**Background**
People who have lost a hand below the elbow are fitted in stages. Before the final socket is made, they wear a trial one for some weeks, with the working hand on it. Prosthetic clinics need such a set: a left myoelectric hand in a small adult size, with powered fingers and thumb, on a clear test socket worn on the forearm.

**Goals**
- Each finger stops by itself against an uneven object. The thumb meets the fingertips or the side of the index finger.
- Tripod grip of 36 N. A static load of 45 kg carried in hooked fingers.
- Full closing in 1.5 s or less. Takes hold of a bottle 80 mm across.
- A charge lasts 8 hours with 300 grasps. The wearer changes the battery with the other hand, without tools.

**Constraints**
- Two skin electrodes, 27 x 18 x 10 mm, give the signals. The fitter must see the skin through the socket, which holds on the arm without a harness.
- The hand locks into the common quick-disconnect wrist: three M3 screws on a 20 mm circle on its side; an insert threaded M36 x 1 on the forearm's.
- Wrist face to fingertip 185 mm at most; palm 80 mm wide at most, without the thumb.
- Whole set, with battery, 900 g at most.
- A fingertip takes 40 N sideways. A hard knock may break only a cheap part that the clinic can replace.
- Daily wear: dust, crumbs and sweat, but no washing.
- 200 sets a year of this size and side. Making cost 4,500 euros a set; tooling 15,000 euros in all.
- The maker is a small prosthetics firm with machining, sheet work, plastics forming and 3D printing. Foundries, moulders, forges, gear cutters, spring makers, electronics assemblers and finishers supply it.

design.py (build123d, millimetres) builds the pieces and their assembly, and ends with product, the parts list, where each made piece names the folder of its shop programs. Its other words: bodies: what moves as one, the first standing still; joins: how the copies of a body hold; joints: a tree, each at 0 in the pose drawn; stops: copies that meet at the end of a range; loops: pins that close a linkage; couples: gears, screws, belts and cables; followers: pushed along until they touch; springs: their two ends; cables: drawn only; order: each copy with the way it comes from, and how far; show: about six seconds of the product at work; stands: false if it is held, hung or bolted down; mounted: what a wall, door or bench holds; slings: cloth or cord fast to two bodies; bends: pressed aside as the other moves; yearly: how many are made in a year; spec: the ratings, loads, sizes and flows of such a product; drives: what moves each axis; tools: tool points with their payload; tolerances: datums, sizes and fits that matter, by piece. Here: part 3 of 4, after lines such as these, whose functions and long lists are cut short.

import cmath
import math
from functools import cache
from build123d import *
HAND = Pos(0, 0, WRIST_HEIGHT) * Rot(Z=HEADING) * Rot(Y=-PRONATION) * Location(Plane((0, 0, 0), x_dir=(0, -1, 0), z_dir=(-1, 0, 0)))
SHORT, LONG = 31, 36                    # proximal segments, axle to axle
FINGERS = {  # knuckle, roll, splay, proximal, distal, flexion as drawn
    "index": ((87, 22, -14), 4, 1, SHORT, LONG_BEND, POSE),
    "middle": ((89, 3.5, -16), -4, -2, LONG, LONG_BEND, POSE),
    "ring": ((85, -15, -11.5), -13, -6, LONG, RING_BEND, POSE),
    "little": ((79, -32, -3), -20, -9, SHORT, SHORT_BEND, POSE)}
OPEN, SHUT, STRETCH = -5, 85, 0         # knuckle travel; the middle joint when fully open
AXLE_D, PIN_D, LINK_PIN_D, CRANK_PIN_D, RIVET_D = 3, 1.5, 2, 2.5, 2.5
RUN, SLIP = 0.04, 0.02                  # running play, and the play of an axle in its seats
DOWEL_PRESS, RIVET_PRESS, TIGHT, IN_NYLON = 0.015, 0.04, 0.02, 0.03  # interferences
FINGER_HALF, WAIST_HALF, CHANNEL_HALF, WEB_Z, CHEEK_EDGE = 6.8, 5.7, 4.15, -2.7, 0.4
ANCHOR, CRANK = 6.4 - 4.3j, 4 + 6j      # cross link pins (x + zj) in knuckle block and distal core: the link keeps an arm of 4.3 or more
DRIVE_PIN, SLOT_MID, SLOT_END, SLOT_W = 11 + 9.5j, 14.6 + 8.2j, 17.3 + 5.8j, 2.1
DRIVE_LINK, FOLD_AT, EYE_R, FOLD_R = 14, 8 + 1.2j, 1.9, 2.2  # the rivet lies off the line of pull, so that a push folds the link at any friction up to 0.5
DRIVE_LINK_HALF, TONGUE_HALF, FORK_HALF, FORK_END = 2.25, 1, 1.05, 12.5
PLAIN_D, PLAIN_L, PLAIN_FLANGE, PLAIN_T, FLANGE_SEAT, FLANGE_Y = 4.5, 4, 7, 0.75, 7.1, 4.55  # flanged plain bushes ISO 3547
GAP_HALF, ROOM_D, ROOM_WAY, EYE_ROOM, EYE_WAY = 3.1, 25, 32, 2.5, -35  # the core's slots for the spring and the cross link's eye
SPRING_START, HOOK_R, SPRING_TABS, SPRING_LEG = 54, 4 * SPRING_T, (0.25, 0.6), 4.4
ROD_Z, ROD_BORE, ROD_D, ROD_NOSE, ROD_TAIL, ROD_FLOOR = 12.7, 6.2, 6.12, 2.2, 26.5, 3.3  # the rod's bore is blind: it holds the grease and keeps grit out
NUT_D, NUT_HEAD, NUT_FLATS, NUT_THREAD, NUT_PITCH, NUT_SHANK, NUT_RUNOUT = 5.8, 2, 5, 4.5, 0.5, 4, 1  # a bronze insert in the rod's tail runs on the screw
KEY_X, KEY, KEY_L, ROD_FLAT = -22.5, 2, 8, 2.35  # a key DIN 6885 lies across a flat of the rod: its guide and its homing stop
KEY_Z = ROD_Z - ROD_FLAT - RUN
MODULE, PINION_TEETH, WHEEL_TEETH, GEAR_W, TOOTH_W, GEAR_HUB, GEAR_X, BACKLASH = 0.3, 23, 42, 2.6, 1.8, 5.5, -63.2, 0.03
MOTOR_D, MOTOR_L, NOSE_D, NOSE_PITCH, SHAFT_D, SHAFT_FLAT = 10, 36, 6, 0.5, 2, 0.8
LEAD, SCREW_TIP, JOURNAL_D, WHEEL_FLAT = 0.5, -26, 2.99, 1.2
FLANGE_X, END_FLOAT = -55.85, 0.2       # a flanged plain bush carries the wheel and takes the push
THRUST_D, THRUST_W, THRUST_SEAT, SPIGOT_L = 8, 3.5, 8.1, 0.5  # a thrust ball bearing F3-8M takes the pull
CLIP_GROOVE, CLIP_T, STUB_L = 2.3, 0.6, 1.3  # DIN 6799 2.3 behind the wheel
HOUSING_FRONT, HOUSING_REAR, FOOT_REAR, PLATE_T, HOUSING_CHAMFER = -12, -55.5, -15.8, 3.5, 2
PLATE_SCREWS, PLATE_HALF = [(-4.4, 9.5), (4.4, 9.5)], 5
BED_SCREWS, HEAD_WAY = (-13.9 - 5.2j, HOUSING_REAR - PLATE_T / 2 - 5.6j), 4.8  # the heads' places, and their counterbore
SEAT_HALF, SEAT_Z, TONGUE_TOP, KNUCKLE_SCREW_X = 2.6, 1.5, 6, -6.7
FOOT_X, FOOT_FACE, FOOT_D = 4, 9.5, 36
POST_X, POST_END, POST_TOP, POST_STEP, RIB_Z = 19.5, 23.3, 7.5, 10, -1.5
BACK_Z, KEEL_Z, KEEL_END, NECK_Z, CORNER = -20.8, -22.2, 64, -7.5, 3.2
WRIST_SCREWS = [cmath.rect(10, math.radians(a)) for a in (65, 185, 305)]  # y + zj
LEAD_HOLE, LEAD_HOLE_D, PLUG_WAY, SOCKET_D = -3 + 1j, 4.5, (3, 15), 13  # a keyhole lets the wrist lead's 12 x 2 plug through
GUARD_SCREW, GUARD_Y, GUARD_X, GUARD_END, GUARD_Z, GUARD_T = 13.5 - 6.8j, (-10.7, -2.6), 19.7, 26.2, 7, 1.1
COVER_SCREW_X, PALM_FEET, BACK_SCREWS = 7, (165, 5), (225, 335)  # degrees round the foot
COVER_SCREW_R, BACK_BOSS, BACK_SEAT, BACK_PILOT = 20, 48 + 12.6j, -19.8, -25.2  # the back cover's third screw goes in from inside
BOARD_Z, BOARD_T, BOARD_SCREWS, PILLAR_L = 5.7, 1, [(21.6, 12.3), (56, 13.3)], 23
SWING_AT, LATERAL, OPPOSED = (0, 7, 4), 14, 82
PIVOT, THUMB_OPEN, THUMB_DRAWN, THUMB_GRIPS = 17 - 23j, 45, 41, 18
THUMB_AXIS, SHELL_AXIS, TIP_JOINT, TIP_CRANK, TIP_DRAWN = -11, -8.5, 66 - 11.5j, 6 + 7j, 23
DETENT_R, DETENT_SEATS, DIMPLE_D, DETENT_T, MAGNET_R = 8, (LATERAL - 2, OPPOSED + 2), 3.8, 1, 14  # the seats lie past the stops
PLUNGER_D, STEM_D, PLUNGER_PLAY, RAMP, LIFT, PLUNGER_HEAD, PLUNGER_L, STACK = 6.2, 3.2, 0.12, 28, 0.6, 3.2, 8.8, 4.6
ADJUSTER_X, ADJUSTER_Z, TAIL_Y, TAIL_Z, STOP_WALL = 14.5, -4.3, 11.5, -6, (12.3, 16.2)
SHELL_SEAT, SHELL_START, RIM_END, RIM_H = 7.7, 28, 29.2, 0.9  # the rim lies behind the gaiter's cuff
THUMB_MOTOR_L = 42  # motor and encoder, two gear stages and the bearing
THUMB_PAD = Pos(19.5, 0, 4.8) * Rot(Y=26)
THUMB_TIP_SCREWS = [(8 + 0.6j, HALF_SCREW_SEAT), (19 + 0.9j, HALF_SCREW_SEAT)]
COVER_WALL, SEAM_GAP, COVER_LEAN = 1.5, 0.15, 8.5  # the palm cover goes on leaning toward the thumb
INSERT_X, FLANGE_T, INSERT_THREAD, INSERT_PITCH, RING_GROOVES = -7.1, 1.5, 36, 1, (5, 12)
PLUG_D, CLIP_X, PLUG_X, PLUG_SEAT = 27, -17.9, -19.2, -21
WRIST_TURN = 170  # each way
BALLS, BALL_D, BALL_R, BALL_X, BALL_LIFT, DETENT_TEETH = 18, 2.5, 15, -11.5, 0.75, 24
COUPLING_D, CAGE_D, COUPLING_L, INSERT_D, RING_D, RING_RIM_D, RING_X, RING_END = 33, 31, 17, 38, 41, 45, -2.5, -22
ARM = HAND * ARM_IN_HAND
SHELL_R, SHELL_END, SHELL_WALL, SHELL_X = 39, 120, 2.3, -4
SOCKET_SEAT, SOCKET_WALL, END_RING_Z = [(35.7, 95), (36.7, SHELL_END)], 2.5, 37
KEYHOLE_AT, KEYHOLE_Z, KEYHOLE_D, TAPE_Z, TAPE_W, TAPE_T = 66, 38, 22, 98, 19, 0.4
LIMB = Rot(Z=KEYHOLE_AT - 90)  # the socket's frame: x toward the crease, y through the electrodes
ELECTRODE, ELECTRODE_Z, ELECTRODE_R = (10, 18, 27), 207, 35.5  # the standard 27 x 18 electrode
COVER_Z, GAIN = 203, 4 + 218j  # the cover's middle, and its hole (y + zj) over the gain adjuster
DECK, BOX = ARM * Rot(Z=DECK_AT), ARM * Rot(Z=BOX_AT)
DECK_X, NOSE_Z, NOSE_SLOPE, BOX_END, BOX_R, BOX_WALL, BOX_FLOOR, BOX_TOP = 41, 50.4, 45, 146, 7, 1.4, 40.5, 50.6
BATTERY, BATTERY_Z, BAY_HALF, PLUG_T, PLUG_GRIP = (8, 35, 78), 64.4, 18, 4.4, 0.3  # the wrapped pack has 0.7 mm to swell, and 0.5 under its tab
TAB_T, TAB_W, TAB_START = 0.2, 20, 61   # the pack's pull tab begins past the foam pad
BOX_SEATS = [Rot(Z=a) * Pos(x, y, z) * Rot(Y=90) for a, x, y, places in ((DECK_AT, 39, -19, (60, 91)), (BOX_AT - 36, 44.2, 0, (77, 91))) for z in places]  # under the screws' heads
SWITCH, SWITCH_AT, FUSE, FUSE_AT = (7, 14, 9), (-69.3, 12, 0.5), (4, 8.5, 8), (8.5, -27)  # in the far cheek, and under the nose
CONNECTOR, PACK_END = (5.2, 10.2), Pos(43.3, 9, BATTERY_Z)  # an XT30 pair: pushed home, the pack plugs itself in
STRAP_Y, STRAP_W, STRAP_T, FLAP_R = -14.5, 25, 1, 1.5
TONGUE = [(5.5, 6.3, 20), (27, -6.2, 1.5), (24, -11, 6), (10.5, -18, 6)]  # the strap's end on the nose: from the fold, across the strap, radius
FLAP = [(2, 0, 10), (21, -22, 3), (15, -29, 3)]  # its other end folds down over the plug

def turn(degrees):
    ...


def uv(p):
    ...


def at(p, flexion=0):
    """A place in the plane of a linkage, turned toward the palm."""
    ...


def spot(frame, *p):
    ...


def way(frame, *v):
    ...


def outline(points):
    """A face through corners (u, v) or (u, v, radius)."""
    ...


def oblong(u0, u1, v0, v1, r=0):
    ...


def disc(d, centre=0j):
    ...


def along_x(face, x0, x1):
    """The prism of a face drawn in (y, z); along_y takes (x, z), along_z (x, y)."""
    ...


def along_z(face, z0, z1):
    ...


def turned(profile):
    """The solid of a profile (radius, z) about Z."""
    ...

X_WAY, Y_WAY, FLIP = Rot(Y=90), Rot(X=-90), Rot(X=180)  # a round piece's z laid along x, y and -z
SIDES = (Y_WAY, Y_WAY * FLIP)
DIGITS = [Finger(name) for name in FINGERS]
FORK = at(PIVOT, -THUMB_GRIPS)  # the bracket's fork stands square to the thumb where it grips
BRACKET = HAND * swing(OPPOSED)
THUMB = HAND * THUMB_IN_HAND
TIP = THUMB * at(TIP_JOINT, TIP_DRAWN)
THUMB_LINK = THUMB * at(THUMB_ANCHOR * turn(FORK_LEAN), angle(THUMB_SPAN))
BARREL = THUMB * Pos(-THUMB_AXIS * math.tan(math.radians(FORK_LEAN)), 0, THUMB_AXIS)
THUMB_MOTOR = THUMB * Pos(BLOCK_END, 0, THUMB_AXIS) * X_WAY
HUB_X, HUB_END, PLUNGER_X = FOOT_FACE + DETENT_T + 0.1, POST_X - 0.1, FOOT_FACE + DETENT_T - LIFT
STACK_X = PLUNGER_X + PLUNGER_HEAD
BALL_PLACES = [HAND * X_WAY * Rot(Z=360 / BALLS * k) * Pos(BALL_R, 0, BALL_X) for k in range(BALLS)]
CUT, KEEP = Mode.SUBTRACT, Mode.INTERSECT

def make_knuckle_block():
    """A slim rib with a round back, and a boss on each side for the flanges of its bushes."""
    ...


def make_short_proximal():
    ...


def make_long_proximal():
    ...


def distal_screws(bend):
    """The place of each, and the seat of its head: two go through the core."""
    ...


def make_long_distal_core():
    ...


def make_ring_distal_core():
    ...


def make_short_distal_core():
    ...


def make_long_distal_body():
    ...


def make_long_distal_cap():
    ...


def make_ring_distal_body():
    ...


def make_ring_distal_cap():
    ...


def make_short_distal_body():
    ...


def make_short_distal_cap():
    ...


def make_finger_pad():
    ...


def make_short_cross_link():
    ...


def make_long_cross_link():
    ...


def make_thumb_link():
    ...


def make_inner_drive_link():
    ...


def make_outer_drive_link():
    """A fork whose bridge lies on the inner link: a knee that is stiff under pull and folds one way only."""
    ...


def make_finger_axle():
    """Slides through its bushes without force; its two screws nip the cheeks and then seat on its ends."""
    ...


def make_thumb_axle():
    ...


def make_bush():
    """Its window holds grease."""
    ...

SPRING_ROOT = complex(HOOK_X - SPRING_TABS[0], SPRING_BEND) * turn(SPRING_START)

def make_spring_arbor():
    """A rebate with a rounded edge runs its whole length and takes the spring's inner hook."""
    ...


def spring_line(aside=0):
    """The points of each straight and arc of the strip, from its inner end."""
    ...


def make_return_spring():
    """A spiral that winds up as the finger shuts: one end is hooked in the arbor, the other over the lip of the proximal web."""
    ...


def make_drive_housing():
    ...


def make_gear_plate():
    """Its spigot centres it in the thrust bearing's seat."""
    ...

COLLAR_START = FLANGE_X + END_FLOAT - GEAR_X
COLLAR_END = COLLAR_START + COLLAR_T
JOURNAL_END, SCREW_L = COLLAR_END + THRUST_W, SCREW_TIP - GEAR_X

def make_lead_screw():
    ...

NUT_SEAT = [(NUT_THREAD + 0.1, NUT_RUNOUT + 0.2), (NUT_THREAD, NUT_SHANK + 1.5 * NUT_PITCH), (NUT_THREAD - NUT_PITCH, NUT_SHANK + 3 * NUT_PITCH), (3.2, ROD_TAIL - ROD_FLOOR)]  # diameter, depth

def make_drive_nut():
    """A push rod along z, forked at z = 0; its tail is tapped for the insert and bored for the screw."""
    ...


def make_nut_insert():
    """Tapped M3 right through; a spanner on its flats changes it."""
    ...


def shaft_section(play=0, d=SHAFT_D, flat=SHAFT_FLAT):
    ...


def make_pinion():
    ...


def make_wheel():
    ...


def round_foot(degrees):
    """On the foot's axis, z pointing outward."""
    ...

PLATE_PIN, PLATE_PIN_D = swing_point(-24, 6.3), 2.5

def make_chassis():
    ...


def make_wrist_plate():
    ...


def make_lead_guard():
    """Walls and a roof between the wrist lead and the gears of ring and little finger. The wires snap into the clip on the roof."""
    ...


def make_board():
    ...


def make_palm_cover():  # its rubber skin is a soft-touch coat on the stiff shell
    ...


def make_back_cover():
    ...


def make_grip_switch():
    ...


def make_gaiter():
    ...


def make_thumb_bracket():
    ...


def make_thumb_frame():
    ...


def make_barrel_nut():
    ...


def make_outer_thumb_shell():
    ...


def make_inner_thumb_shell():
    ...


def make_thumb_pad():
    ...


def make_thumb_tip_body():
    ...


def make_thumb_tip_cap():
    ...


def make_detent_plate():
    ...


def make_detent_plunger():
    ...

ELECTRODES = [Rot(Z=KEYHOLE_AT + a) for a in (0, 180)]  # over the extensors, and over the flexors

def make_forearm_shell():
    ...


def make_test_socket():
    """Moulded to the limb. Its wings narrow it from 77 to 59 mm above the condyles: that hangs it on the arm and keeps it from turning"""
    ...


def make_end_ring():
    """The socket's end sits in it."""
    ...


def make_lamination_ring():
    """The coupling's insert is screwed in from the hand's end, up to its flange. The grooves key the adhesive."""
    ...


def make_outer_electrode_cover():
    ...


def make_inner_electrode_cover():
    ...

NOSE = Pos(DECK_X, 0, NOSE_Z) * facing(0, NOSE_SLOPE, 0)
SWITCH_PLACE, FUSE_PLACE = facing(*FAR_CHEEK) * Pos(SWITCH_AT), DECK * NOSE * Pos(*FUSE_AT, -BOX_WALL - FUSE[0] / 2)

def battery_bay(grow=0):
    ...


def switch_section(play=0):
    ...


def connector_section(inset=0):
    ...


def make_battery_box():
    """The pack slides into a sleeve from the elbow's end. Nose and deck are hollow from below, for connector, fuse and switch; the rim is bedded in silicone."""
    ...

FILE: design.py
def make_battery_plug():
    """Rubber, cut larger than the bay that it seals."""
    with BuildPart() as part:
        extrude(battery_bay(PLUG_GRIP), PLUG_T)
    return part.part


STRAP_END, NOSE_SETBACK = BOX_END + FLAP_R, BOX_R * math.tan(math.radians(NOSE_SLOPE / 2))


def strap_end(corners):
    return outline([(0, STRAP_W / 2), *corners, (0, -STRAP_W / 2)])


def make_strap():
    """It lies on the battery box's deck and folds down over both its ends. The flap carries the plug, and holds it and the pack in."""
    corner, down = complex(DECK_X, NOSE_Z), -1j * turn(-NOSE_SLOPE)
    fold, outer = corner + down * NOSE_SETBACK, corner + STRAP_T * complex(1, -NOSE_SETBACK / BOX_R)
    side = [uv(fold), (*uv(corner), BOX_R), (DECK_X, STRAP_END, FLAP_R), (DECK_X - FLAP_R, STRAP_END), (DECK_X - FLAP_R, STRAP_END + STRAP_T),
            (DECK_X + STRAP_T, STRAP_END + STRAP_T, FLAP_R + STRAP_T), (*uv(outer), BOX_R + STRAP_T), uv(fold + down * 1j * STRAP_T)]
    with BuildPart() as part:
        extrude(Plane.XZ * outline(side), STRAP_W / 2, both=True)
        add(NOSE * Pos(X=NOSE_SETBACK) * along_z(strap_end(TONGUE), 0, STRAP_T))
        add(Pos(DECK_X - FLAP_R, 0, STRAP_END) * Rot(Y=180) * along_z(strap_end(FLAP), -STRAP_T, 0))
    return part.part


# ======== Bought parts
def revolved(profile):
    with BuildPart() as part:
        revolve(Plane.XZ * outline(profile), Axis.Z)
    return part.part


def tube(outer, bore, z0, z1):
    return revolved([(bore / 2, z0), (outer / 2, z0), (outer / 2, z1), (bore / 2, z1)])


def block(face, x0, x1):
    with BuildPart() as part:
        extrude(Plane.YZ.offset(x0) * face, x1 - x0)
    return part.part


def screw(d, length, head_d, head_h, socket=False):
    """A cap screw with its hexagon, or, with a low head, a pan head with its cross or socket."""
    with BuildPart() as part:
        revolve(Plane.XZ * outline([(0, -length), (d / 2, -length), (d / 2, 0), (head_d / 2, 0), (head_d / 2, head_h, d / 10 if head_h == d else head_h / 2), (0, head_h)]), Axis.Z)
        with BuildSketch(Plane.XY.offset(head_h)):
            if socket or head_h == d:
                RegularPolygon(0.41 * d, 6, major_radius=False)
            else:
                Rectangle(d, d / 4)
                Rectangle(d / 4, d)
        extrude(amount=-head_h / 2, mode=CUT)
    return part.part


def sunk_screw(length):
    with BuildPart() as part:
        revolve(Plane.XZ * outline([(0, -length), (1, -length), (1, -1.24), (2.24, 0), (0, 0)]), Axis.Z)
        with BuildSketch():
            RegularPolygon(0.75, 6)
        extrude(amount=-0.9, mode=CUT)
    return part.part


def dowel(d, length):
    c = d / 10
    return revolved([(0, 0), (d / 2 - c, 0), (d / 2, c), (d / 2, length - c), (d / 2 - c, length), (0, length)])


def make_battery():
    t, w, length = BATTERY
    with BuildPart() as part:
        extrude(oblong(0, t, -w / 2, w / 2, 3.8), length)
    return part.part


def make_battery_tab():
    """Glued on the pack's back, and folded down and up again between its end and the plug."""
    (top, _, end), t = BATTERY, TAB_T
    side = [(top, TAB_START), (top, end), (1, end), (1, end + 3 * t), (top - 0.4, end + 3 * t), (top - 0.4, end + 2 * t),
            (1 + t, end + 2 * t), (1 + t, end + t), (top + t, end + t), (top + t, TAB_START)]
    with BuildPart() as part:
        extrude(Plane.XZ * outline(side), TAB_W / 2, both=True)
    return part.part


def make_battery_socket():
    with BuildPart() as part:
        add([along_z(connector_section(), -5, 0), along_z(connector_section(0.8 - TIGHT), -10.5, -5)])
    return part.part


def make_battery_connector():
    with BuildPart() as part:
        add(along_z(connector_section(), -13, -5))
        add(along_z(connector_section(0.8), -10.7, -5), mode=CUT)
    return part.part


def make_power_switch():
    with BuildPart() as part:
        extrude(switch_section(), -SWITCH[2])
    return part.part


def make_electrode():
    t, w, h = ELECTRODE
    with BuildPart() as part:
        extrude(Plane.YZ * oblong(-w / 2, w / 2, -h / 2, h / 2, 5), t)
        add(along_x(disc(2.5, GAIN - ELECTRODE_Z * 1j), t - 0.8, t), mode=CUT)
    return part.part


def make_plain_bush():
    """From its flange's face at z = 0, down."""
    bore, r = (AXLE_D - SLIP + RUN) / 2, (PLAIN_D + TIGHT) / 2
    return revolved([(bore, 0), (PLAIN_FLANGE / 2, 0), (PLAIN_FLANGE / 2, -PLAIN_T), (r, -PLAIN_T), (r, 0.4 - PLAIN_L), (r - 0.15, -PLAIN_L), (bore, -PLAIN_L)])


def make_gearmotor():
    return revolved([(1.05, 2), (1.05, -3.3), (NOSE_D / 2, -3.3), (NOSE_D / 2, 0), (MOTOR_D / 2, 0), (MOTOR_D / 2, MOTOR_L, 0.5), (0, MOTOR_L), (0, 2)])


def make_motor_shaft():
    with BuildPart() as part:
        extrude(shaft_section(), GEAR_W + 0.2)
        add(along_z(disc(SHAFT_D), GEAR_W + 0.2, HOUSING_REAR - GEAR_X + 1.95))
    return part.part

def make_thumb_drive():
    return revolved([(1.55, 2), (1.55, -3), (NOSE_D / 2, -3), (NOSE_D / 2, 0), (3.6, 0), (3.6, 1.5), (MOTOR_D / 2, 1.5), (MOTOR_D / 2, THUMB_MOTOR_L, 0.5), (0, THUMB_MOTOR_L), (0, 2)])


def make_wrist_coupling():
    with BuildPart() as part:
        add(X_WAY * turned([(0, 0), (COUPLING_D / 2, 0), (COUPLING_D / 2, -4), (CAGE_D / 2, -4), (CAGE_D / 2, -9), (13.2, -9), (13.2, -3), (0, -3)]))
        for d, centre in [(SOCKET_D, 0j), *((3.2, p) for p in WRIST_SCREWS)]:
            extrude(Plane.YZ * disc(d, centre), -4, mode=CUT)
    return part.part


def make_ball_cage():
    with BuildPart() as part:
        revolve(Plane.XZ * outline([(13.2, -9), (CAGE_D / 2, -9), (CAGE_D / 2, -COUPLING_L, 1), (13.2, -COUPLING_L)]), Axis.Z)
        with Locations((0, 0, BALL_X)), PolarLocations(BALL_R, BALLS):
            Cylinder(BALL_D / 2, 6, rotation=(0, 90, 0), mode=CUT)
    return part.part


def make_wrist_ball():
    with BuildPart() as part:
        Sphere(BALL_D / 2)
    return part.part


def make_detent_ring():
    with BuildPart() as part:
        revolve(Plane.XZ * oblong(CAGE_D / 2, 17.5, -7, -4), Axis.Z)
        with Locations((0, 0, -2.9)), PolarLocations(CAGE_D / 2 + 1, DETENT_TEETH):
            Cylinder(1.8, 4, rotation=(0, 90, 0), mode=CUT)
    return part.part


def make_coupling_insert():
    r, flange, outer, seat, race = CAGE_D / 2 + 0.05, INSERT_D / 2 - 0.05, INSERT_THREAD / 2, PLUG_D / 2, BALL_R + BALL_D / 2 + 0.02
    return revolved([(r, INSERT_X), (flange, INSERT_X), (flange, INSERT_X - FLANGE_T), (outer, INSERT_X - FLANGE_T), (outer, RING_END), (seat - 1, RING_END), (seat - 1, PLUG_SEAT),
                     (seat, PLUG_SEAT), (seat, PLUG_X), (seat + 0.7, PLUG_X), (seat + 0.7, CLIP_X), (seat, CLIP_X), (seat, -COUPLING_L - 0.1), (r, -COUPLING_L - 0.1),
                     (r, BALL_X - 1.15), (race, BALL_X - 1.15), (race, BALL_X + 1.15), (r, BALL_X + 1.15)])


def make_coaxial_plug():
    return revolved([(0, -6), (4, -6), (4, PLUG_X), (PLUG_D / 2 + 0.03, PLUG_X), (PLUG_D / 2 + 0.03, PLUG_SEAT), (8, PLUG_SEAT), (8, -26), (0, -26)])


def make_coaxial_socket():
    r = (SOCKET_D - RUN) / 2
    return revolved([(0, -1), (r, -1), (r, -3), (r + 0.5, -3), (r + 0.5, -4), (r, -4), (r, -17.9), (4.05, -17.9), (4.05, -5.9), (0, -5.9)])


def make_plug_clip():
    with BuildPart() as part:
        revolve(Plane.XZ * oblong(PLUG_D / 2 - 2, PLUG_D / 2 + 0.7, PLUG_X, PLUG_X + 1.2), Axis.Z, 325)
    return part.part


def make_wheel_clip():
    with BuildPart() as part:
        extrude(disc(6), CLIP_T)
        extrude(disc(CLIP_GROOVE), CLIP_T, mode=CUT)
        extrude(oblong(0, 4, -0.97, 0.97), CLIP_T, mode=CUT)
    return part.part


def knurled_pin(d, length):
    """Slides home by hand but for its knurled end, which pliers squeeze in flush."""
    r, knurl = d / 2, d / 2 + TIGHT
    return revolved([(0, 0), (r - 0.6, 0), (r, 0.3), (r, length - 2), (knurl, length - 1.9), (knurl, length - 0.3), (r - 0.6, length), (0, length)])


def make_pillar():
    with BuildPart() as part:
        with BuildSketch():
            RegularPolygon(1.5, 6, major_radius=False)
        extrude(amount=PILLAR_L)
        extrude(disc(2), -3)
        add(along_z(disc(1.6), PILLAR_L - 5, PILLAR_L), mode=CUT)
    return part.part


if __name__ == "__main__":
    knuckle, housing, gear_plate, lead_screw, nut = make_knuckle_block(), make_drive_housing(), make_gear_plate(), make_lead_screw(), make_drive_nut()
    short_proximal, long_proximal, short_link, long_link = make_short_proximal(), make_long_proximal(), make_short_cross_link(), make_long_cross_link()
    long_body, long_cap, finger_pad, spring = make_long_distal_body(), make_long_distal_cap(), make_finger_pad(), make_return_spring()
    inner_link, outer_link, pinion, wheel = make_inner_drive_link(), make_outer_drive_link(), make_pinion(), make_wheel()
    finger_axle, thumb_axle = make_finger_axle(), make_thumb_axle()
    gearmotor, motor_shaft, wrist_ball = make_gearmotor(), make_motor_shaft(), make_wrist_ball()
    plain_bush, arbor, insert, long_core = make_plain_bush(), make_spring_arbor(), make_nut_insert(), make_long_distal_core()
    home_key, core_screw = block(oblong(-KEY_L / 2, KEY_L / 2, -KEY, 0), 0, KEY - SLIP), screw(1.4, 6.5, 2.7, 1.15)
    shaft_washer, housing_washer, wheel_clip = tube(THRUST_D - 0.2, 3, 0, 1.1), tube(THRUST_D, 3.2, 1.12, THRUST_W), make_wheel_clip()
    sunk_5, sunk_8, tip_screw, cover_screw = sunk_screw(5), sunk_screw(8), screw(1.4, 5, 2.7, 1.15), screw(1.6, 4, 3.2, 1.3)
    plate_screw, knuckle_screw, wrist_screw = screw(1.6, 6, 3.2, 1.3), screw(2.5, 8, 4.5, 2.5), screw(3, 12, 5.5, 3)
    thumb_screw, box_screw, adjuster = screw(2, 5, 4, 1.6, socket=True), screw(2.2, 8, 4.2, 1.8), tube(3, 0, -5, 0)
    link_pin, nut_pin, drive_pin = dowel(PIN_D, 6), knurled_pin(LINK_PIN_D, 6), dowel(LINK_PIN_D, 12)
    fold_pin, crank_pin = dowel(RIVET_D, 2 * DRIVE_LINK_HALF), knurled_pin(CRANK_PIN_D, 8)
    electrode = make_electrode()
    assembly = Compound(children=[
        ARM * LIMB * make_test_socket(),  # Test socket-1
        ARM * make_forearm_shell(),  # Forearm shell-1
        ARM * LIMB * Pos(Z=END_RING_Z) * make_end_ring(),  # End ring-1
        ARM * Pos(Z=TAPE_Z) * tube(2 * (SHELL_R + TAPE_T), 2 * SHELL_R + 0.04, 0, TAPE_W),  # Tape-1
        *[ARM * place * Pos(ELECTRODE_R, 0, ELECTRODE_Z) * electrode for place in ELECTRODES],  # Electrode
        ARM * ELECTRODES[0] * make_outer_electrode_cover(),  # Outer electrode cover-1
        ARM * ELECTRODES[1] * make_inner_electrode_cover(),  # Inner electrode cover-1
        ARM * make_battery_box(),  # Battery box-1
        BOX * Pos(BOX_FLOOR, 0, BATTERY_Z) * make_battery(),  # Battery-1
        BOX * Pos(BOX_FLOOR + BATTERY[0], 0, BATTERY_Z) * block(oblong(-10, 10, 15, 60), 0, 0.8),  # Battery pad-1
        BOX * Pos(BOX_FLOOR, 0, BATTERY_Z) * make_battery_tab(),  # Battery tab-1
        BOX * Pos(Z=STRAP_END - PLUG_T) * make_battery_plug(),  # Battery plug-1
        BOX * PACK_END * make_battery_socket(),  # Battery socket-1
        BOX * PACK_END * make_battery_connector(),  # Battery connector-1
        ARM * SWITCH_PLACE * make_power_switch(),  # Power switch-1
        FUSE_PLACE * block(oblong(0, FUSE[2], -FUSE[0] / 2, FUSE[0] / 2), -FUSE[1] / 2, FUSE[1] / 2),  # Fuse-1
        *[ARM * place * box_screw for place in BOX_SEATS],  # Box screw
        DECK * Pos(Y=STRAP_Y) * make_strap(),  # Strap-1
        HAND * X_WAY * Pos(Z=RING_END) * make_lamination_ring(),  # Lamination ring-1
        HAND * X_WAY * make_coupling_insert(),  # Coupling insert-1
        HAND * X_WAY * make_coaxial_plug(),  # Coaxial plug-1
        HAND * X_WAY * make_plug_clip(),  # Plug clip-1
        HAND * X_WAY * make_coaxial_socket(),  # Coaxial socket-1
        HAND * make_wrist_coupling(),  # Wrist coupling-1
        HAND * X_WAY * make_ball_cage(),  # Ball cage-1
        *[place * wrist_ball for place in BALL_PLACES],  # Wrist ball
        HAND * X_WAY * make_detent_ring(),  # Detent ring-1
        HAND * make_wrist_plate(),  # Wrist plate-1
        *[HAND * Pos(-3, *uv(p)) * X_WAY * FLIP * wrist_screw for p in WRIST_SCREWS],  # Wrist screw
        HAND * Pos(-1, *uv(LEAD_HOLE)) * X_WAY * tube(LEAD_HOLE_D + 0.1, 3.6, 0, 11),  # Lead sleeve-1
        HAND * make_lead_guard(),  # Lead guard-1
        HAND * Pos(*uv(GUARD_SCREW), NECK_Z + GUARD_T) * cover_screw,  # Guard screw-1
        HAND * make_chassis(),  # Chassis-1
        HAND * make_back_cover(),  # Back cover-1
        HAND * Pos(*uv(BACK_BOSS), BACK_SEAT) * tip_screw,  # Back screw-1
        HAND * make_grip_switch(),  # Grip switch-1
        HAND * make_palm_cover(),  # Palm cover-1
        HAND * make_gaiter(),  # Gaiter-1
        *[HAND * round_foot(a) * Pos(Z=COVER_SCREW_R) * cover_screw for a in BACK_SCREWS],  # Cover screw
        HAND * Pos(Z=BOARD_Z) * make_board(),  # Board-1
        HAND * Pos(*BOARD_SCREWS[1], BOARD_Z - PILLAR_L) * make_pillar(),  # Board pillar-1
        *[HAND * Pos(*p, BOARD_Z + BOARD_T) * cover_screw for p in BOARD_SCREWS],  # Board screw
        *[f.base * knuckle for f in DIGITS],  # Knuckle block
        *[f.base * Pos(KNUCKLE_SCREW_X, 0, TONGUE_TOP) * knuckle_screw for f in DIGITS],  # Knuckle screw
        *[f.base * side * Pos(Z=FLANGE_Y) * plain_bush for f in DIGITS for side in SIDES],  # Knuckle bush
        *[f.base * at(ANCHOR) * Y_WAY * Pos(Z=-3) * link_pin for f in DIGITS],  # Anchor pin
        *[f.proximal * short_proximal for f in DIGITS if f.length == SHORT],  # Short proximal
        *[f.proximal * long_proximal for f in DIGITS if f.length == LONG],  # Long proximal
        *[place * Y_WAY * finger_axle for f in DIGITS for place in (f.proximal, f.joint)],  # Finger axle
        *[place * side * Pos(Z=FINGER_HALF) * sunk_5 for f in DIGITS for place in (f.proximal, f.joint) for side in SIDES],  # Axle screw
        *[f.link * short_link for f in DIGITS if f.length == SHORT],  # Short cross link
        *[f.link * long_link for f in DIGITS if f.length == LONG],  # Long cross link
        *[f.distal * long_core for f in DIGITS[:2]],  # Long distal core
        DIGITS[2].distal * make_ring_distal_core(),  # Ring distal core-1
        DIGITS[3].distal * make_short_distal_core(),  # Short distal core-1
        *[f.distal * long_body for f in DIGITS[:2]],  # Long distal body
        *[f.distal * long_cap for f in DIGITS[:2]],  # Long distal cap
        DIGITS[2].distal * make_ring_distal_body(),  # Ring distal body-1
        DIGITS[2].distal * make_ring_distal_cap(),  # Ring distal cap-1
        DIGITS[3].distal * make_short_distal_body(),  # Short distal body-1
        DIGITS[3].distal * make_short_distal_cap(),  # Short distal cap-1
        *[f.distal * at(p) * SIDES[1] * Pos(Z=seat) * core_screw for f in DIGITS for p, seat in distal_screws(f.bend)[:2]],  # Core screw
        *[f.distal * at(p) * SIDES[1] * Pos(Z=seat) * tip_screw for f in DIGITS for p, seat in distal_screws(f.bend)[2:]],  # Tip screw
        *[f.joint * at(0, SPRING_START) * SIDES[1] * arbor for f in DIGITS],  # Spring arbor
        *[f.distal * at(CRANK) * Y_WAY * Pos(Z=-4) * crank_pin for f in DIGITS],  # Crank pin
        *[f.joint * spring for f in DIGITS],  # Return spring
        *[f.pad * finger_pad for f in DIGITS],  # Finger pad
        *[f.pull * inner_link for f in DIGITS],  # Inner drive link
        *[f.pull * outer_link for f in DIGITS],  # Outer drive link
        *[f.fold * Y_WAY * Pos(Z=-DRIVE_LINK_HALF) * fold_pin for f in DIGITS],  # Overload rivet
        *[f.pull * at(DRIVE_LINK) * Y_WAY * Pos(Z=-6) * drive_pin for f in DIGITS],  # Drive pin
        *[f.nut * SIDES[1] * Pos(Z=-3) * nut_pin for f in DIGITS],  # Nut pin
        *[f.nut * X_WAY * nut for f in DIGITS],  # Drive nut
        *[f.nut * X_WAY * Pos(Z=-ROD_TAIL) * insert for f in DIGITS],  # Nut insert
        *[f.base * housing for f in DIGITS],  # Drive housing
        *[f.base * Pos(KEY_X, 0, KEY_Z) * home_key for f in DIGITS],  # Home key
        *[f.base * gear_plate for f in DIGITS],  # Gear plate
        *[f.base * Pos(HOUSING_REAR - PLATE_T, y, z) * X_WAY * FLIP * plate_screw for f in DIGITS for y, z in PLATE_SCREWS],  # Plate screw
        *[f.base * at(BED_SCREWS[0]) * FLIP * sunk_8 for f in DIGITS],  # Front bed screw
        *[f.base * at(BED_SCREWS[1]) * FLIP * sunk_5 for f in DIGITS],  # Rear bed screw
        *[f.screw * lead_screw for f in DIGITS],  # Lead screw
        *[f.base * Pos(FLANGE_X, 0, ROD_Z) * X_WAY * plain_bush for f in DIGITS],  # Screw bush
        *[f.screw * Pos(Z=COLLAR_END) * housing_washer for f in DIGITS],  # Thrust bearing outer
        *[f.screw * Pos(Z=COLLAR_END) * shaft_washer for f in DIGITS],  # Thrust bearing inner
        *[f.screw * Pos(Z=-CLIP_T - 0.02) * wheel_clip for f in DIGITS],  # Wheel clip
        *[f.screw * f.gear * wheel for f in DIGITS],  # Wheel
        *[f.rotor * f.gear * pinion for f in DIGITS],  # Pinion
        *[f.motor * gearmotor for f in DIGITS],  # Gearmotor
        *[f.rotor * motor_shaft for f in DIGITS],  # Gearmotor shaft
        BRACKET * make_thumb_bracket(),  # Thumb bracket-1
        BRACKET * X_WAY * Pos(Z=POST_END - 20.5) * dowel(AXLE_D, 20),  # Swing shaft-1
        HAND * Pos(X=FOOT_FACE) * make_detent_plate(),  # Detent plate-1
        HAND * Pos(FOOT_FACE + DETENT_T - 6, *uv(PLATE_PIN)) * X_WAY * dowel(PLATE_PIN_D, 6),  # Plate pin-1
        BRACKET * Pos(PLUNGER_X, 0, -DETENT_R) * X_WAY * make_detent_plunger(),  # Detent plunger-1
        BRACKET * Pos(STACK_X, 0, -DETENT_R) * X_WAY * tube(6, STEM_D, 0, STACK),  # Detent spring-1
        BRACKET * Pos(HUB_END - 2, 0, -MAGNET_R) * X_WAY * dowel(3, 2),  # Magnet-1
        HAND * Pos(ADJUSTER_X, TAIL_Y + 5, ADJUSTER_Z) * Y_WAY * adjuster,  # Thumb adjuster-1
        THUMB * make_thumb_frame(),  # Thumb frame-1
        *[THUMB * at(p) * Y_WAY * thumb_axle for p in (0j, TIP_JOINT)],  # Thumb axle
        *[THUMB * at(p) * side * Pos(Z=y) * thumb_screw for p, y in ((0j, FINGER_HALF), (TIP_JOINT, SHELL_SEAT)) for side in SIDES],  # Thumb screw
        THUMB_MOTOR * make_thumb_drive(),  # Thumb drive-1
        THUMB_MOTOR * Pos(Z=-17) * dowel(3, 18.95),  # Thumb spindle-1
        BARREL * Y_WAY * make_barrel_nut(),  # Barrel nut-1
        THUMB_LINK * make_thumb_link(),  # Thumb link-1
        THUMB_LINK * Y_WAY * Pos(Z=-4) * dowel(PIN_D, 8),  # Thumb anchor pin-1
        THUMB * make_outer_thumb_shell(),  # Outer thumb shell-1
        THUMB * make_inner_thumb_shell(),  # Inner thumb shell-1
        TIP * make_thumb_tip_body(),  # Thumb tip body-1
        TIP * make_thumb_tip_cap(),  # Thumb tip cap-1
        *[TIP * at(p) * SIDES[1] * Pos(Z=seat) * tip_screw for p, seat in THUMB_TIP_SCREWS],  # Tip screw
        TIP * Y_WAY * make_bush(),  # Bush-1
        TIP * at(TIP_CRANK) * Y_WAY * Pos(Z=-4) * crank_pin,  # Crank pin-5
        TIP * make_thumb_pad(),  # Thumb pad-1
    ])


# ======== The product
ALUMINIUM, STAINLESS, BLACK, RUBBER, TAN = "aluminium 7075-T6", "stainless steel 303", "#141416 paint", "#2c2d2f rubber", "#dba073 paint"
SPRING_STEEL = "stainless spring steel 301"
MADE = {
    "Test socket": ("PETG", "clear"), "Forearm shell": ("PA12", TAN), "End ring": ("PETG", "#1c56c8 plastic"),
    **{f"{side} electrode cover": ("PA12", "#f4b488 paint") for side in ("Outer", "Inner")}, "Battery box": ("PA12", TAN), "Strap": ("fabric", "#e0bc9c fabric"),
    "Lamination ring": ("aluminium 6061-T6", "silver"), "Wrist plate": (ALUMINIUM, "silver"), "Chassis": (ALUMINIUM, "silver"),
    "Back cover": ("PA12", BLACK), "Palm cover": ("PA12", RUBBER), "Gaiter": ("silicone", RUBBER), "Board": ("FR4", "green plastic"),
    "Knuckle block": (ALUMINIUM, "silver"), "Short proximal": ("stainless steel 316", BLACK), "Long proximal": ("stainless steel 316", BLACK),
    "Finger axle": (STAINLESS, "stainless steel"), "Short cross link": (SPRING_STEEL, "blackened steel"), "Long cross link": (SPRING_STEEL, "blackened steel"),
    "Long distal body": ("PA12", BLACK), "Long distal cap": ("PA12", BLACK), "Ring distal body": ("PA12", BLACK), "Ring distal cap": ("PA12", BLACK),
    "Short distal body": ("PA12", BLACK), "Short distal cap": ("PA12", BLACK),
    "Bush": ("phosphor bronze", "bronze"), "Return spring": (SPRING_STEEL, "blackened steel"), "Finger pad": ("rubber NBR", RUBBER),
    "Inner drive link": ("brass C260", "brass"), "Outer drive link": ("brass C360", "brass"), "Drive nut": (ALUMINIUM, "silver"),
    "Drive housing": (ALUMINIUM, "silver"), "Gear plate": (ALUMINIUM, "silver"), "Lead screw": (STAINLESS, "stainless steel"),
    "Wheel": ("brass C360", "brass"), "Pinion": (STAINLESS, "stainless steel"), "Thumb bracket": (ALUMINIUM, "silver"),
    "Detent plate": (SPRING_STEEL, "stainless steel"), "Detent plunger": ("stainless steel 420", "stainless steel"),
    "Thumb frame": (ALUMINIUM, "#18181a anodised"), "Thumb axle": (STAINLESS, "stainless steel"),
    "Barrel nut": ("phosphor bronze", "bronze"), "Thumb link": (SPRING_STEEL, "blackened steel"), "Outer thumb shell": ("PA12", BLACK),
    "Inner thumb shell": ("PA12", BLACK), "Thumb tip body": ("PA12", BLACK), "Thumb tip cap": ("PA12", BLACK), "Thumb pad": ("rubber NBR", RUBBER),
    "Battery plug": ("rubber EPDM", RUBBER),
    **{f"{size} distal core": (ALUMINIUM, "#18181a anodised") for size in ("Long", "Ring", "Short")},
    "Spring arbor": ("phosphor bronze", "bronze"), "Nut insert": ("phosphor bronze", "bronze"), "Lead guard": ("PA12", "white plastic")}
# Every thread in metal, the motors' noses and the adjuster too, is set with medium thread-locker; screws, gears, link pins, springs and detent are greased.
STANDARD = {
    "Wrist screw": "ISO4762 M3x12", "Cover screw": "ISO7045 M1.6x4", "Board screw": "ISO7045 M1.6x4", "Knuckle screw": "ISO4762 M2.5x8",
    "Guard screw": "ISO7045 M1.6x4", "Wheel clip": "DIN6799 2.3", "Axle screw": "ISO10642 M2x5",
    "Tip screw": "TAPPING 1.4x5", "Plate screw": "ISO7045 M1.6x6", "Front bed screw": "ISO10642 M2x8", "Rear bed screw": "ISO10642 M2x5",
    "Core screw": "TAPPING 1.4x6.5", "Plate pin": "ISO2338 2.5x6",
    "Magnet": "MAGNET 3x2", "Box screw": "TAPPING 2.2x8", "Back screw": "TAPPING 1.4x5",
    "Thumb adjuster": "ISO4026 M3x5", "Thumb screw": "ISO7045 M2x5"}


def thread(male, d, pitch, z0, z1):
    return {"male": male, "d": d, "pitch": pitch, "from": [0, 0, z0], "to": [0, 0, z1]}


def unit(name, finish, material, grams, *threads):
    return {"bought": name, "finish": finish, "material": material, "grams": grams, **({"threads": list(threads)} if threads else {})}


WRIST_UNIT = "prosthetic quick-disconnect wrist coupling with ball ring and rotation detents"
COAXIAL = "four-band coaxial wrist connector (slip ring) 7.4 V 6 A, its socket with a four-wire lead and plug"
GEARMOTOR = "coreless DC motor 1024, 6 V winding, run at 7.4 V 3 W, with 4:1 planetary gearhead and encoder"
THUMB_UNIT = "linear drive: coreless DC motor 1024, 6 V winding, run at 7.4 V 3 W, 16:1 planetary gearhead, encoder, four-point bearing and M3 spindle"
PLAIN_BUSH = "flanged plain bush ISO 3547, 3 x 4.5 x 4, flange 7, steel-backed bronze with PTFE lining, static rating 250 MPa"
THRUST_BEARING = "thrust ball bearing F3-8M, 3 x 8 x 3.5, static rating 590 N"
UNITS = {
    "Tape": unit("clear PVC adhesive tape 19 mm", "clear", "PVC", 2),
    "Lead sleeve": unit("silicone sleeving 3.6 x 0.5, 11 long", "black rubber", "silicone", 0.1),
    "Electrode": unit("myoelectric electrode 27 x 18 x 10, 5 to 19 V", "grey plastic", "ABS", 4.4),
    "Battery": unit("lithium polymer battery 7.4 V 1300 mAh (two 403575 cells) with protection circuit and thermistor", "dark grey plastic", "ABS", 48),
    "Battery pad": unit("self-adhesive soft foam pad 20 x 45 x 0.8", "dark grey rubber", "foam", 0.15),
    "Battery tab": unit("self-adhesive polyester pull tab 20 x 31 x 0.2", "red plastic", "PET", 0.2),
    "Battery socket": unit("keyed two-pole connector XT30U-F, 30 V 15 A", "#e6c619 plastic", "PA6", 0.9),
    "Battery connector": unit("keyed two-pole connector XT30U-M, 30 V 15 A", "#e6c619 plastic", "PA6", 0.8),
    "Power switch": unit("power switch module with charging socket, 7.4 V 6 A", "black plastic", "ABS", 3),
    "Fuse": unit("time-lag radial fuse TE5, 6.3 A 125 V", "brown plastic", "PA6", 0.6),
    "Plug clip": unit("internal circlip DIN 472 27 x 1.2", "stainless steel", "spring steel", 1.7) | {"flexible": True},
    "Detent spring": unit("disc springs DIN 2093 6 x 3.2 x 0.3, 12 in series, 5.4 free, 90 N/mm", "stainless steel", "spring steel", 0.6),
    **{name: unit(f"hardened stainless dowel pin ISO 8734 {d} m6 x {length}", "stainless steel", "hardened steel", round(0.0061 * d * d * length, 2))
       for name, d, length in (("Anchor pin", PIN_D, 6), ("Thumb anchor pin", PIN_D, 8), ("Drive pin", LINK_PIN_D, 12), ("Swing shaft", AXLE_D, 20))},
    "Nut pin": unit("hardened stainless pin 2 x 6, knurled at one end", "stainless steel", "hardened steel", 0.14),
    "Crank pin": unit("hardened stainless pin 2.5 x 8, knurled at one end", "stainless steel", "hardened steel", 0.3),
    **{name: unit(PLAIN_BUSH, "zinc steel", "steel", 0.4) for name in ("Knuckle bush", "Screw bush")},
    "Home key": unit("stainless parallel key DIN 6885 B 2 x 2 x 8", "stainless steel", "stainless steel 316", 0.25),
    "Thrust bearing outer": unit(THRUST_BEARING, "stainless steel", "hardened steel", 0.55), "Thrust bearing inner": unit(THRUST_BEARING, "stainless steel", "hardened steel", 0.3),
    "Coupling insert": unit(WRIST_UNIT, "stainless steel", "steel", 22, thread(True, INSERT_THREAD, INSERT_PITCH, INSERT_X - FLANGE_T, RING_END)), "Wrist coupling": unit(WRIST_UNIT, "brass", "brass", 28),
    "Ball cage": unit(WRIST_UNIT, "stainless steel", "steel", 11.5), "Wrist ball": unit(WRIST_UNIT, "chrome", "steel", 0.065), "Detent ring": unit(WRIST_UNIT, "blackened steel", "steel", 4),
    "Coaxial plug": unit(COAXIAL, "black plastic", "PA6", 6), "Coaxial socket": unit(COAXIAL, "black plastic", "PA6", 3),
    "Grip switch": unit("membrane switch, self-adhesive, with flat tail, 24 V 50 mA", "#26282c plastic", "PET", 0.4),
    "Board pillar": unit("hexagon spacer 3 x 23, M2 male, M1.6 female", "brass", "brass", 1.4, thread(True, 2, 0.4, 0, -3), thread(False, 1.6, 0.35, PILLAR_L, PILLAR_L - 5)),
    "Overload rivet": unit("push-in shear pin 2.5 x 4.5, PEEK", "#c8b890 plastic", "PEEK", 0.03),  # shears at 530 N, a pull of 490 N; a new one is pushed in with pliers
    "Gearmotor": unit(GEARMOTOR, "stainless steel", "steel", 16, thread(True, NOSE_D, NOSE_PITCH, 0, -3.3)),
    "Gearmotor shaft": unit(GEARMOTOR, "stainless steel", "steel", 0.25),
    "Thumb drive": unit(THUMB_UNIT, "blackened steel", "steel", 19, thread(True, NOSE_D, NOSE_PITCH, 0, -3)),
    "Thumb spindle": unit(THUMB_UNIT, "stainless steel", "steel", 1, thread(True, 3, LEAD, 0, 13.5))}
pieces = {name: {"folder": name.lower().replace(" ", "_"), "material": material, "finish": finish} for name, (material, finish) in MADE.items()}
pieces |= {name: {"bought": size, "finish": "blackened steel" if name in ("Tip screw", "Core screw", "Cover screw", "Back screw") else "stainless steel"} for name, size in STANDARD.items()} | UNITS
pieces["Return spring"]["flexible"] = True
pieces["Lead screw"]["threads"] = [thread(True, 3, LEAD, JOURNAL_END + 0.3, SCREW_L)]
pieces["Drive nut"]["threads"] = [thread(False, NUT_THREAD, NUT_PITCH, NUT_SEAT[0][1] - ROD_TAIL, NUT_SEAT[1][1] - ROD_TAIL)]
pieces["Nut insert"]["threads"] = [thread(False, 3, LEAD, -NUT_HEAD, NUT_SHANK), thread(True, NUT_THREAD, NUT_PITCH, NUT_RUNOUT, NUT_SHANK)]


def xyz(frame, *p):
    return [round(v, 4) for v in spot(frame, *(p or (0, 0, 0)))]


def toward(frame, *v):
    return [round(c, 6) for c in way(frame, *v).normalized()]


def shift(frame, *v):
    return [round(c, 4) for c in way(frame, *v)]


def put(copies, frame=None, *v, travel=20):
    return {"put": [copies] if isinstance(copies, str) else copies, **({"from": toward(frame, *v), "travel": travel} if v else {})}


def hinge(name, on, moves, frame, axis=(0, -1, 0), **more):
    return {"name": name, "type": "hinge", "on": on, "moves": moves, "at": xyz(frame), "axis": toward(frame, *axis), **more}


def pin(a, b, frame):
    return {"between": [a, b], "at": xyz(frame), "axis": toward(frame, 0, -1, 0)}


def several(name, *numbers):
    return [f"{name}-{n}" for n in numbers]


balls = several("Wrist ball", *range(1, BALLS + 1))
coupling = ["Wrist coupling-1", "Ball cage-1", "Detent ring-1", *balls]
bodies = {
    "forearm": ["Test socket-1"],
    "hand": ["Chassis-1", "Wrist plate-1", *coupling, "Coaxial socket-1", "Back cover-1", "Grip switch-1", "Palm cover-1",
             "Gaiter-1", "Lead sleeve-1", "Lead guard-1", "Guard screw-1", "Back screw-1", "Board-1", "Board pillar-1", "Swing shaft-1", *several("Wrist screw", 1, 2, 3), *several("Cover screw", 1, 2),
             *several("Board screw", 1, 2), "Thumb adjuster-1", "Detent plate-1", "Plate pin-1"]}
joins = [["Test socket-1", "Forearm shell-1", "glue"], ["End ring-1", "Test socket-1", "glue"], ["Tape-1", "Forearm shell-1", "glue"], ["Strap-1", "Battery box-1", "glue"],
         *([name, f"{side} electrode cover-1", "glue"] for k, side in enumerate(("Outer", "Inner"), 1) for name in ("Test socket-1", f"Electrode-{k}")),
         ["Battery plug-1", "Strap-1", "glue"], ["Power switch-1", "Battery box-1", "glue"], ["Battery plug-1", "Battery box-1", "press"], ["Lamination ring-1", "Forearm shell-1", "glue"],
         ["Coaxial plug-1", "Coupling insert-1", "press"], ["Coaxial socket-1", "Wrist coupling-1", "glue"],
         ["Grip switch-1", "Back cover-1", "glue"], ["Gaiter-1", "Palm cover-1", "snap"], ["Swing shaft-1", "Chassis-1", "press"],
         ["Lead sleeve-1", "Wrist plate-1", "press"], ["Plate pin-1", "Chassis-1", "press"], ["Fuse-1", "Battery box-1", "glue"], ["Battery pad-1", "Battery-1", "glue"], ["Battery tab-1", "Battery-1", "glue"], ["Plug clip-1", "Coupling insert-1", "snap"],
         ["Battery socket-1", "Battery-1", "glue"], ["Battery connector-1", "Battery socket-1", "press"], ["Battery connector-1", "Battery box-1", "glue"],
         ["Palm cover-1", "Drive housing-1", "snap"], ["Palm cover-1", "Drive housing-4", "snap"]]
# The bought coupling ratchets through nearly a full turn, and past that lets the hand go; its lock is not drawn
joints = [hinge("wrist", "forearm", "hand", HAND * Pos(X=-12), (1, 0, 0), range=[-WRIST_TURN, WRIST_TURN], holds_by=["Detent ring-1", "Coupling insert-1"])]
loops, couples, drives, springs, stops, tools, loads, finger_steps = ([] for _ in range(8))
HOOK_KG, TRIPOD_GRIP = 45, 36  # the hook load is shared by the four fingers; the grip is in N
FOLD, KNOCKED = 120, 48        # how far a drive link folds, and a knuckle angle at which it can

for k, f in enumerate(DIGITS, 1):
    n, pair, four = f.name, (2 * k - 1, 2 * k), range(4 * k - 3, 4 * k + 1)
    size, same = "Short" if f.length == SHORT else "Long", sum(g.length == f.length for g in DIGITS[:k])
    segment, link = f"{size} proximal-{same}", f"{size} cross link-{same}"
    tip_core, body, cap = ({"ring": f"Ring distal {side}-1", "little": f"Short distal {side}-1"}.get(n, f"Long distal {side}-{k}") for side in ("core", "body", "cap"))
    one = lambda *names: [f"{name}-{k}" for name in names]
    axles, axle_screws, tip_screws = several("Finger axle", *pair), several("Axle screw", *four), several("Core screw", *pair) + one("Tip screw")
    bushes = several("Knuckle bush", *pair)
    bodies["hand"] += one("Knuckle block", "Knuckle screw", "Anchor pin", "Drive housing", "Home key", "Gear plate", "Front bed screw", "Rear bed screw", "Gearmotor")
    bodies["hand"] += bushes + one("Screw bush", "Thrust bearing outer") + several("Plate screw", *pair)
    bodies |= {f"{n} proximal": [segment, *axles, *axle_screws, *one("Return spring")],
               f"{n} distal": [tip_core, body, cap, *tip_screws, *one("Spring arbor", "Crank pin", "Finger pad")], f"{n} cross link": [link],
               f"{n} inner link": one("Inner drive link"), f"{n} drive link": one("Outer drive link", "Overload rivet", "Drive pin"), f"{n} nut": one("Drive nut", "Nut insert", "Nut pin"),
               f"{n} lead screw": one("Lead screw", "Wheel", "Wheel clip", "Thrust bearing inner"), f"{n} rotor": one("Gearmotor shaft", "Pinion")}
    joins += [[*one(a, b), "press"] for a, b in (("Anchor pin", "Knuckle block"), ("Screw bush", "Gear plate"),
                                                 ("Drive pin", "Outer drive link"), ("Nut pin", "Drive nut"), ("Overload rivet", "Outer drive link"))]
    # Retaining compound backs the arbor's press fit against the spring's torque
    joins += [[inner, tip_core, "press"] for inner in one("Spring arbor", "Crank pin")] + [[bush, f"Knuckle block-{k}", "press"] for bush in bushes]
    joins += [[f"Finger pad-{k}", body, "glue"], [*one("Gearmotor shaft", "Pinion"), "glue"], [*one("Home key", "Drive housing"), "glue"]]
    joints += [hinge(n, "hand", f"{n} proximal", f.base, range=[OPEN - f.flexion, SHUT - f.flexion]),
               hinge(f"{n} middle joint", f"{n} proximal", f"{n} distal", f.joint), hinge(f"{n} anchor", "hand", f"{n} cross link", f.link),
               {"name": f"{n} stroke", "type": "slide", "on": "hand", "moves": f"{n} nut", "at": xyz(f.base, -20, 0, ROD_Z), "axis": toward(f.base, 1, 0, 0)},
               hinge(f"{n} clevis", f"{n} nut", f"{n} inner link", f.nut),
               hinge(f"{n} fold", f"{n} inner link", f"{n} drive link", f.fold, (0, 1, 0), range=[0, FOLD], after={n: KNOCKED - f.flexion}, holds_by="load"),
               hinge(f"{n} screw", "hand", f"{n} lead screw", f.screw * Pos(Z=COLLAR_START), (0, 0, 1)), hinge(f"{n} motor", "hand", f"{n} rotor", f.motor, (0, 0, 1))]
    loops += [pin(f"{n} cross link", f"{n} distal", f.distal * at(CRANK)), pin(f"{n} drive link", f"{n} proximal", f.proximal * at(DRIVE_PIN))]
    couples += [{"follows": f"{n} screw", "drive": f"{n} stroke", "ratio": -360 / LEAD, "between": one("Lead screw", "Nut insert")},
                {"follows": f"{n} motor", "drive": f"{n} screw", "ratio": -WHEEL_TEETH / PINION_TEETH, "between": one("Pinion", "Wheel")}]
    stops.append({"joint": n, "at": OPEN - f.flexion, "between": one("Drive nut", "Home key")})
    # At its 1.1 A limit the motor gives 5.1 mN m (1.4 for good). Through 4:1, 42:23 and the screw, at 28% in all, that pulls the nut
    # with 131 N on a mean lever of 13.3 mm, at 17 mm/s unloaded. The screw locks itself and carries the hook load with the motor off.
    # It homes at a third of that current; even the full push is under 80 MPa on the key's face and 15 MPa on the bush's flange.
    drives.append({"joint": n, "by": one("Gearmotor", "Gearmotor shaft"), "rated": 0.47, "peak": 1.7, "speed": 73, "brake": False})
    tools.append({"on": segment, "at": xyz(f.proximal, 20, 0, 8), "payload_kg": HOOK_KG / 4})
    loads.append({"on": segment, "at": tools[-1]["at"], "newtons": round(HOOK_KG / 4 * 9.81), "way": toward(f.proximal, 0, 0, -1)})
    springs.append({"copy": f"Return spring-{k}", "from": [f"{n} proximal", xyz(f.joint * at(complex(*spring_line()[-1][-1])))], "to": [f"{n} distal", xyz(f.joint * at(SPRING_ROOT))]})
    finger_steps += [
        {"group": f"{n} tip", "steps": [put(tip_core), put(one("Return spring"), f.distal * at(0, ROOM_WAY), -1, 0, 0), put(one("Spring arbor"), f.base, 0, -1, 0),
                                        put(body, f.base, 0, 1, 0), put(cap, f.base, 0, -1, 0), put(tip_screws, f.base, 0, -1, 0), put(one("Finger pad"), f.pad, 0, 0, 1)]},
        {"group": f"{n} segment", "steps": [put(segment), put(one("Outer drive link"), f.base, 0, 0, 1), put(one("Drive pin"), f.base, 0, -1, 0)]},
        {"group": f"{n} finger", "steps": [
            put(one("Knuckle block")), put(bushes[0], f.base, 0, 1, 0), put(bushes[1], f.base, 0, -1, 0),
            put(link, f.link, 1, 0, 0), put(one("Anchor pin"), f.base, 0, 1, 0), put(f"@{n} segment", f.proximal, 1, 0, 0.15, travel=45), put(axles[0], f.base, 0, 1, 0),
            put(f"@{n} tip", f.proximal, 1, 0, -0.5), put(one("Crank pin"), f.base, 0, 1, 0), put(axles[1], f.base, 0, 1, 0),
            put(axle_screws[::2], f.base, 0, 1, 0), put(axle_screws[1::2], f.base, 0, -1, 0)]},
        put(f"@{n} finger", f.base, 1, 0, 0, travel=100), put(one("Knuckle screw"), f.base, 0, 0, 1),
        {"put": one("Inner drive link"), "path": [shift(f.pull, 0, 0, -1.8), shift(f.pull, -7, 0, 0), shift(f.base, 0, 0, 45)]}, put(one("Overload rivet"), f.base, 0, -1, 0)]
    lean = math.tan(math.radians(FINGERS[n][1] - FINGERS["middle"][1]))
    finger_steps += [  # dowels are pressed on the bench; each lane is pinned from its open side before the next is built
        {"group": f"{n} rod", "steps": [put(one("Drive nut")), put(one("Nut insert"), f.base, -1, 0, 0)]},
        {"group": f"{n} spindle", "steps": [put(one("Lead screw")), put(one("Thrust bearing outer", "Thrust bearing inner"), f.base, 1, 0, 0, travel=40), put(f"@{n} rod", f.base, 1, 0, 0)]},
        {"group": f"{n} head", "steps": [put(one("Gear plate")), put(one("Screw bush"), f.base, 1, 0, 0), put(one("Gearmotor", "Gearmotor shaft"), f.base, 1, 0, 0)]},
        {"group": f"{n} drive", "steps": [put(one("Drive housing")), put(one("Home key"), f.base, 0, 0, -1), put(f"@{n} spindle", f.base, -1, 0, 0, travel=60),
                                          put(f"@{n} head", f.base, -1, 0, 0, travel=50), put(several("Plate screw", *pair), f.base, -1, 0, 0),
                                          put(one("Wheel"), f.base, -1, 0, 0), put(one("Wheel clip"), f.screw, -1, 0, 0), put(one("Pinion"), f.base, -1, 0, 0)]},
        {"put": [f"@{n} drive"], "path": [shift(f.base, 0, 0, 5), shift(f.base, 0, 45 * lean, 45)]},
        put(one("Front bed screw", "Rear bed screw"), f.base, 0, 0, -1), put(one("Nut pin"), f.base, 0, -1, 0)]

bodies |= {"thumb bracket": ["Thumb bracket-1", "Detent spring-1", "Magnet-1", "Thumb anchor pin-1"], "detent plunger": ["Detent plunger-1"],
           "thumb body": ["Thumb frame-1", "Thumb drive-1", "Outer thumb shell-1", "Inner thumb shell-1", *several("Thumb axle", 1, 2), *several("Thumb screw", 1, 2, 3, 4)],
           "thumb tip": ["Thumb tip body-1", "Thumb tip cap-1", "Thumb pad-1", "Bush-1", "Crank pin-5", *several("Tip screw", 5, 6)],
           "thumb link": ["Thumb link-1"], "thumb nut": ["Barrel nut-1"], "thumb spindle": ["Thumb spindle-1"]}
joins += [["Magnet-1", "Thumb bracket-1", "glue"], ["Thumb anchor pin-1", "Thumb bracket-1", "press"], ["Thumb pad-1", "Thumb tip body-1", "glue"],
          *([inner, f"Thumb tip {side}-1", "press"] for inner in ("Bush-1", "Crank pin-5") for side in ("body", "cap"))]
joints += [hinge("thumb swing", "hand", "thumb bracket", BRACKET * Pos(X=15), (1, 0, 0), range=[LATERAL - OPPOSED, 0], holds_by=["Detent plunger-1", "Detent plate-1"]),
           {"name": "detent", "type": "slide", "on": "thumb bracket", "moves": "detent plunger", "at": xyz(BRACKET, STACK_X - 1, 0, -DETENT_R), "axis": toward(HAND, 1, 0, 0), "range": [0, LIFT + 0.1]},
           hinge("thumb", "thumb bracket", "thumb body", THUMB, range=[THUMB_DRAWN - THUMB_OPEN, THUMB_DRAWN]),
           hinge("thumb tip joint", "thumb body", "thumb tip", TIP), hinge("thumb anchor", "thumb bracket", "thumb link", THUMB_LINK),
           {"name": "thumb stroke", "type": "slide", "on": "thumb body", "moves": "thumb nut", "at": xyz(BARREL), "axis": toward(THUMB, 1, 0, 0)},
           hinge("thumb screw", "thumb body", "thumb spindle", THUMB_MOTOR, (0, 0, 1))]
loops += [pin("thumb link", "thumb tip", TIP * at(TIP_CRANK)), pin("thumb bracket", "thumb nut", BARREL) | {"type": "slot", "along": toward(BRACKET * FORK, 0, 0, 1)}]
couples.append({"follows": "thumb screw", "drive": "thumb stroke", "ratio": -360 / LEAD, "between": ["Thumb spindle-1", "Barrel nut-1"]})
springs.append({"copy": "Detent spring-1", "from": ["detent plunger", xyz(BRACKET, STACK_X, 0, -DETENT_R)], "to": ["thumb bracket", xyz(BRACKET, STACK_X + STACK, 0, -DETENT_R)]})
stops += [{"joint": "thumb swing", "at": LATERAL - OPPOSED, "between": ["Thumb bracket-1", "Chassis-1"]},
          {"joint": "thumb swing", "at": 0, "between": ["Thumb bracket-1", "Thumb adjuster-1"]},  # one adjuster; the contact is set by it
          {"joint": "thumb", "at": THUMB_DRAWN - THUMB_OPEN, "between": ["Barrel nut-1", "Thumb frame-1"]}]
loads += [{"on": "Thumb tip body-1", "at": xyz(TIP * THUMB_PAD), "newtons": TRIPOD_GRIP, "way": toward(TIP * THUMB_PAD, 0, 0, -1)},
          *({"on": f"Long distal body-{k}", "at": xyz(f.pad), "newtons": TRIPOD_GRIP / 2, "way": toward(f.pad, 0, 0, -1)} for k, f in enumerate(DIGITS[:2], 1))]
drives.append({"joint": "thumb", "by": ["Thumb drive-1", "Thumb spindle-1"], "rated": 0.8, "peak": 2.9, "speed": 41, "brake": False})  # 265 N at 11 mm

order = [
    put("Chassis-1"), *finger_steps,
    put("Back cover-1", HAND, 0, 0, -1, travel=30), put("Back screw-1", HAND, 0, 0, 1, travel=35), put("Grip switch-1", HAND, 0, 0, -1),
    put("Lead guard-1", HAND, 0, 0, 1, travel=40), put("Guard screw-1", HAND, 0, 0, 1, travel=30),
    put("Board pillar-1", HAND, 0, 0, 1, travel=40), put("Board-1", HAND, 0, 0, 1, travel=40), put(several("Board screw", 1, 2), HAND, 0, 0, 1),
    {"group": "bracket", "steps": [put("Thumb bracket-1"), put("Magnet-1", HAND, 1, 0, 0), *(put(f"Detent {name}-1", HAND, -1, 0, 0) for name in ("spring", "plunger", "plate"))]},
    put("@bracket", HAND, 0, 0, 1, travel=35), put(["Swing shaft-1", "Plate pin-1"], HAND, -1, 0, 0, travel=25), put("Thumb adjuster-1", HAND, 0, 1, 0, travel=6),
    put("Wrist plate-1", HAND, -1, 0, 0), put(coupling, HAND, -1, 0, 0), put(several("Wrist screw", 1, 2, 3), HAND, -1, 0, 0, travel=35),
    # The wrist lead goes through the keyhole plug first, and is clipped to its guard and plugged in while the palm is open
    put("Lead sleeve-1", HAND, -1, 0, 0, travel=35), put("Coaxial socket-1", HAND, -1, 0, 0, travel=25),
    {"put": ["Palm cover-1"], "path": [shift(HAND * Rot(X=-COVER_LEAN), 0, 0, 10), shift(HAND, -5, 5, 50)]},
    *(put(f"Cover screw-{k}", HAND * round_foot(a), 0, 0, 1) for k, a in enumerate(BACK_SCREWS, 1)),
    {"group": "thumb tip", "steps": [put("Thumb tip body-1"), put("Bush-1", TIP, 0, -1, 0), put("Thumb tip cap-1", TIP, 0, -1, 0),
                                     put(several("Tip screw", 5, 6), TIP, 0, -1, 0), put("Thumb pad-1", TIP, 1, 0, 1),
                                     put("Thumb link-1", THUMB, -1, 0, 0.3), put("Crank pin-5", TIP, 0, 1, 0)]},
    {"group": "thumb", "steps": [put("Thumb frame-1"), put(["Thumb drive-1", "Thumb spindle-1"], THUMB, 1, 0, 0, travel=75), put("Barrel nut-1", THUMB, -1, 0, 0),
                                 put("@thumb tip", THUMB, 0, 0, 1), put("Thumb axle-2", THUMB, 0, 1, 0), put("Outer thumb shell-1", THUMB, 0, 1, 0),
                                 put("Inner thumb shell-1", THUMB, 0, -1, 0), put("Thumb screw-3", THUMB, 0, 1, 0), put("Thumb screw-4", THUMB, 0, -1, 0)]},
    put("@thumb", BRACKET * FORK, 0, 0, -1), put("Thumb anchor pin-1", THUMB, 0, 1, 0), put("Thumb axle-1", THUMB, 0, 1, 0),
    put("Thumb screw-1", THUMB, 0, 1, 0), put("Thumb screw-2", THUMB, 0, -1, 0), {"put": ["Gaiter-1"], "in_place": "opened"},  # stretched over the thumb and the collar
    # The box is wired on the bench, and its leads are threaded into the shell as it goes on
    {"group": "pack", "steps": [put("Battery-1"), put("Battery socket-1", ARM, 0, 0, -1), put("Battery pad-1", BOX, 1, 0, 0), put("Battery tab-1", BOX, 1, 0, 1)]},
    {"group": "box", "steps": [put("Battery box-1"), put("Battery connector-1", ARM, 0, 0, 1, travel=100), put("Fuse-1", DECK, -1, 0, 0), put("Power switch-1", ARM * SWITCH_PLACE, 0, 0, 1, travel=12)]},
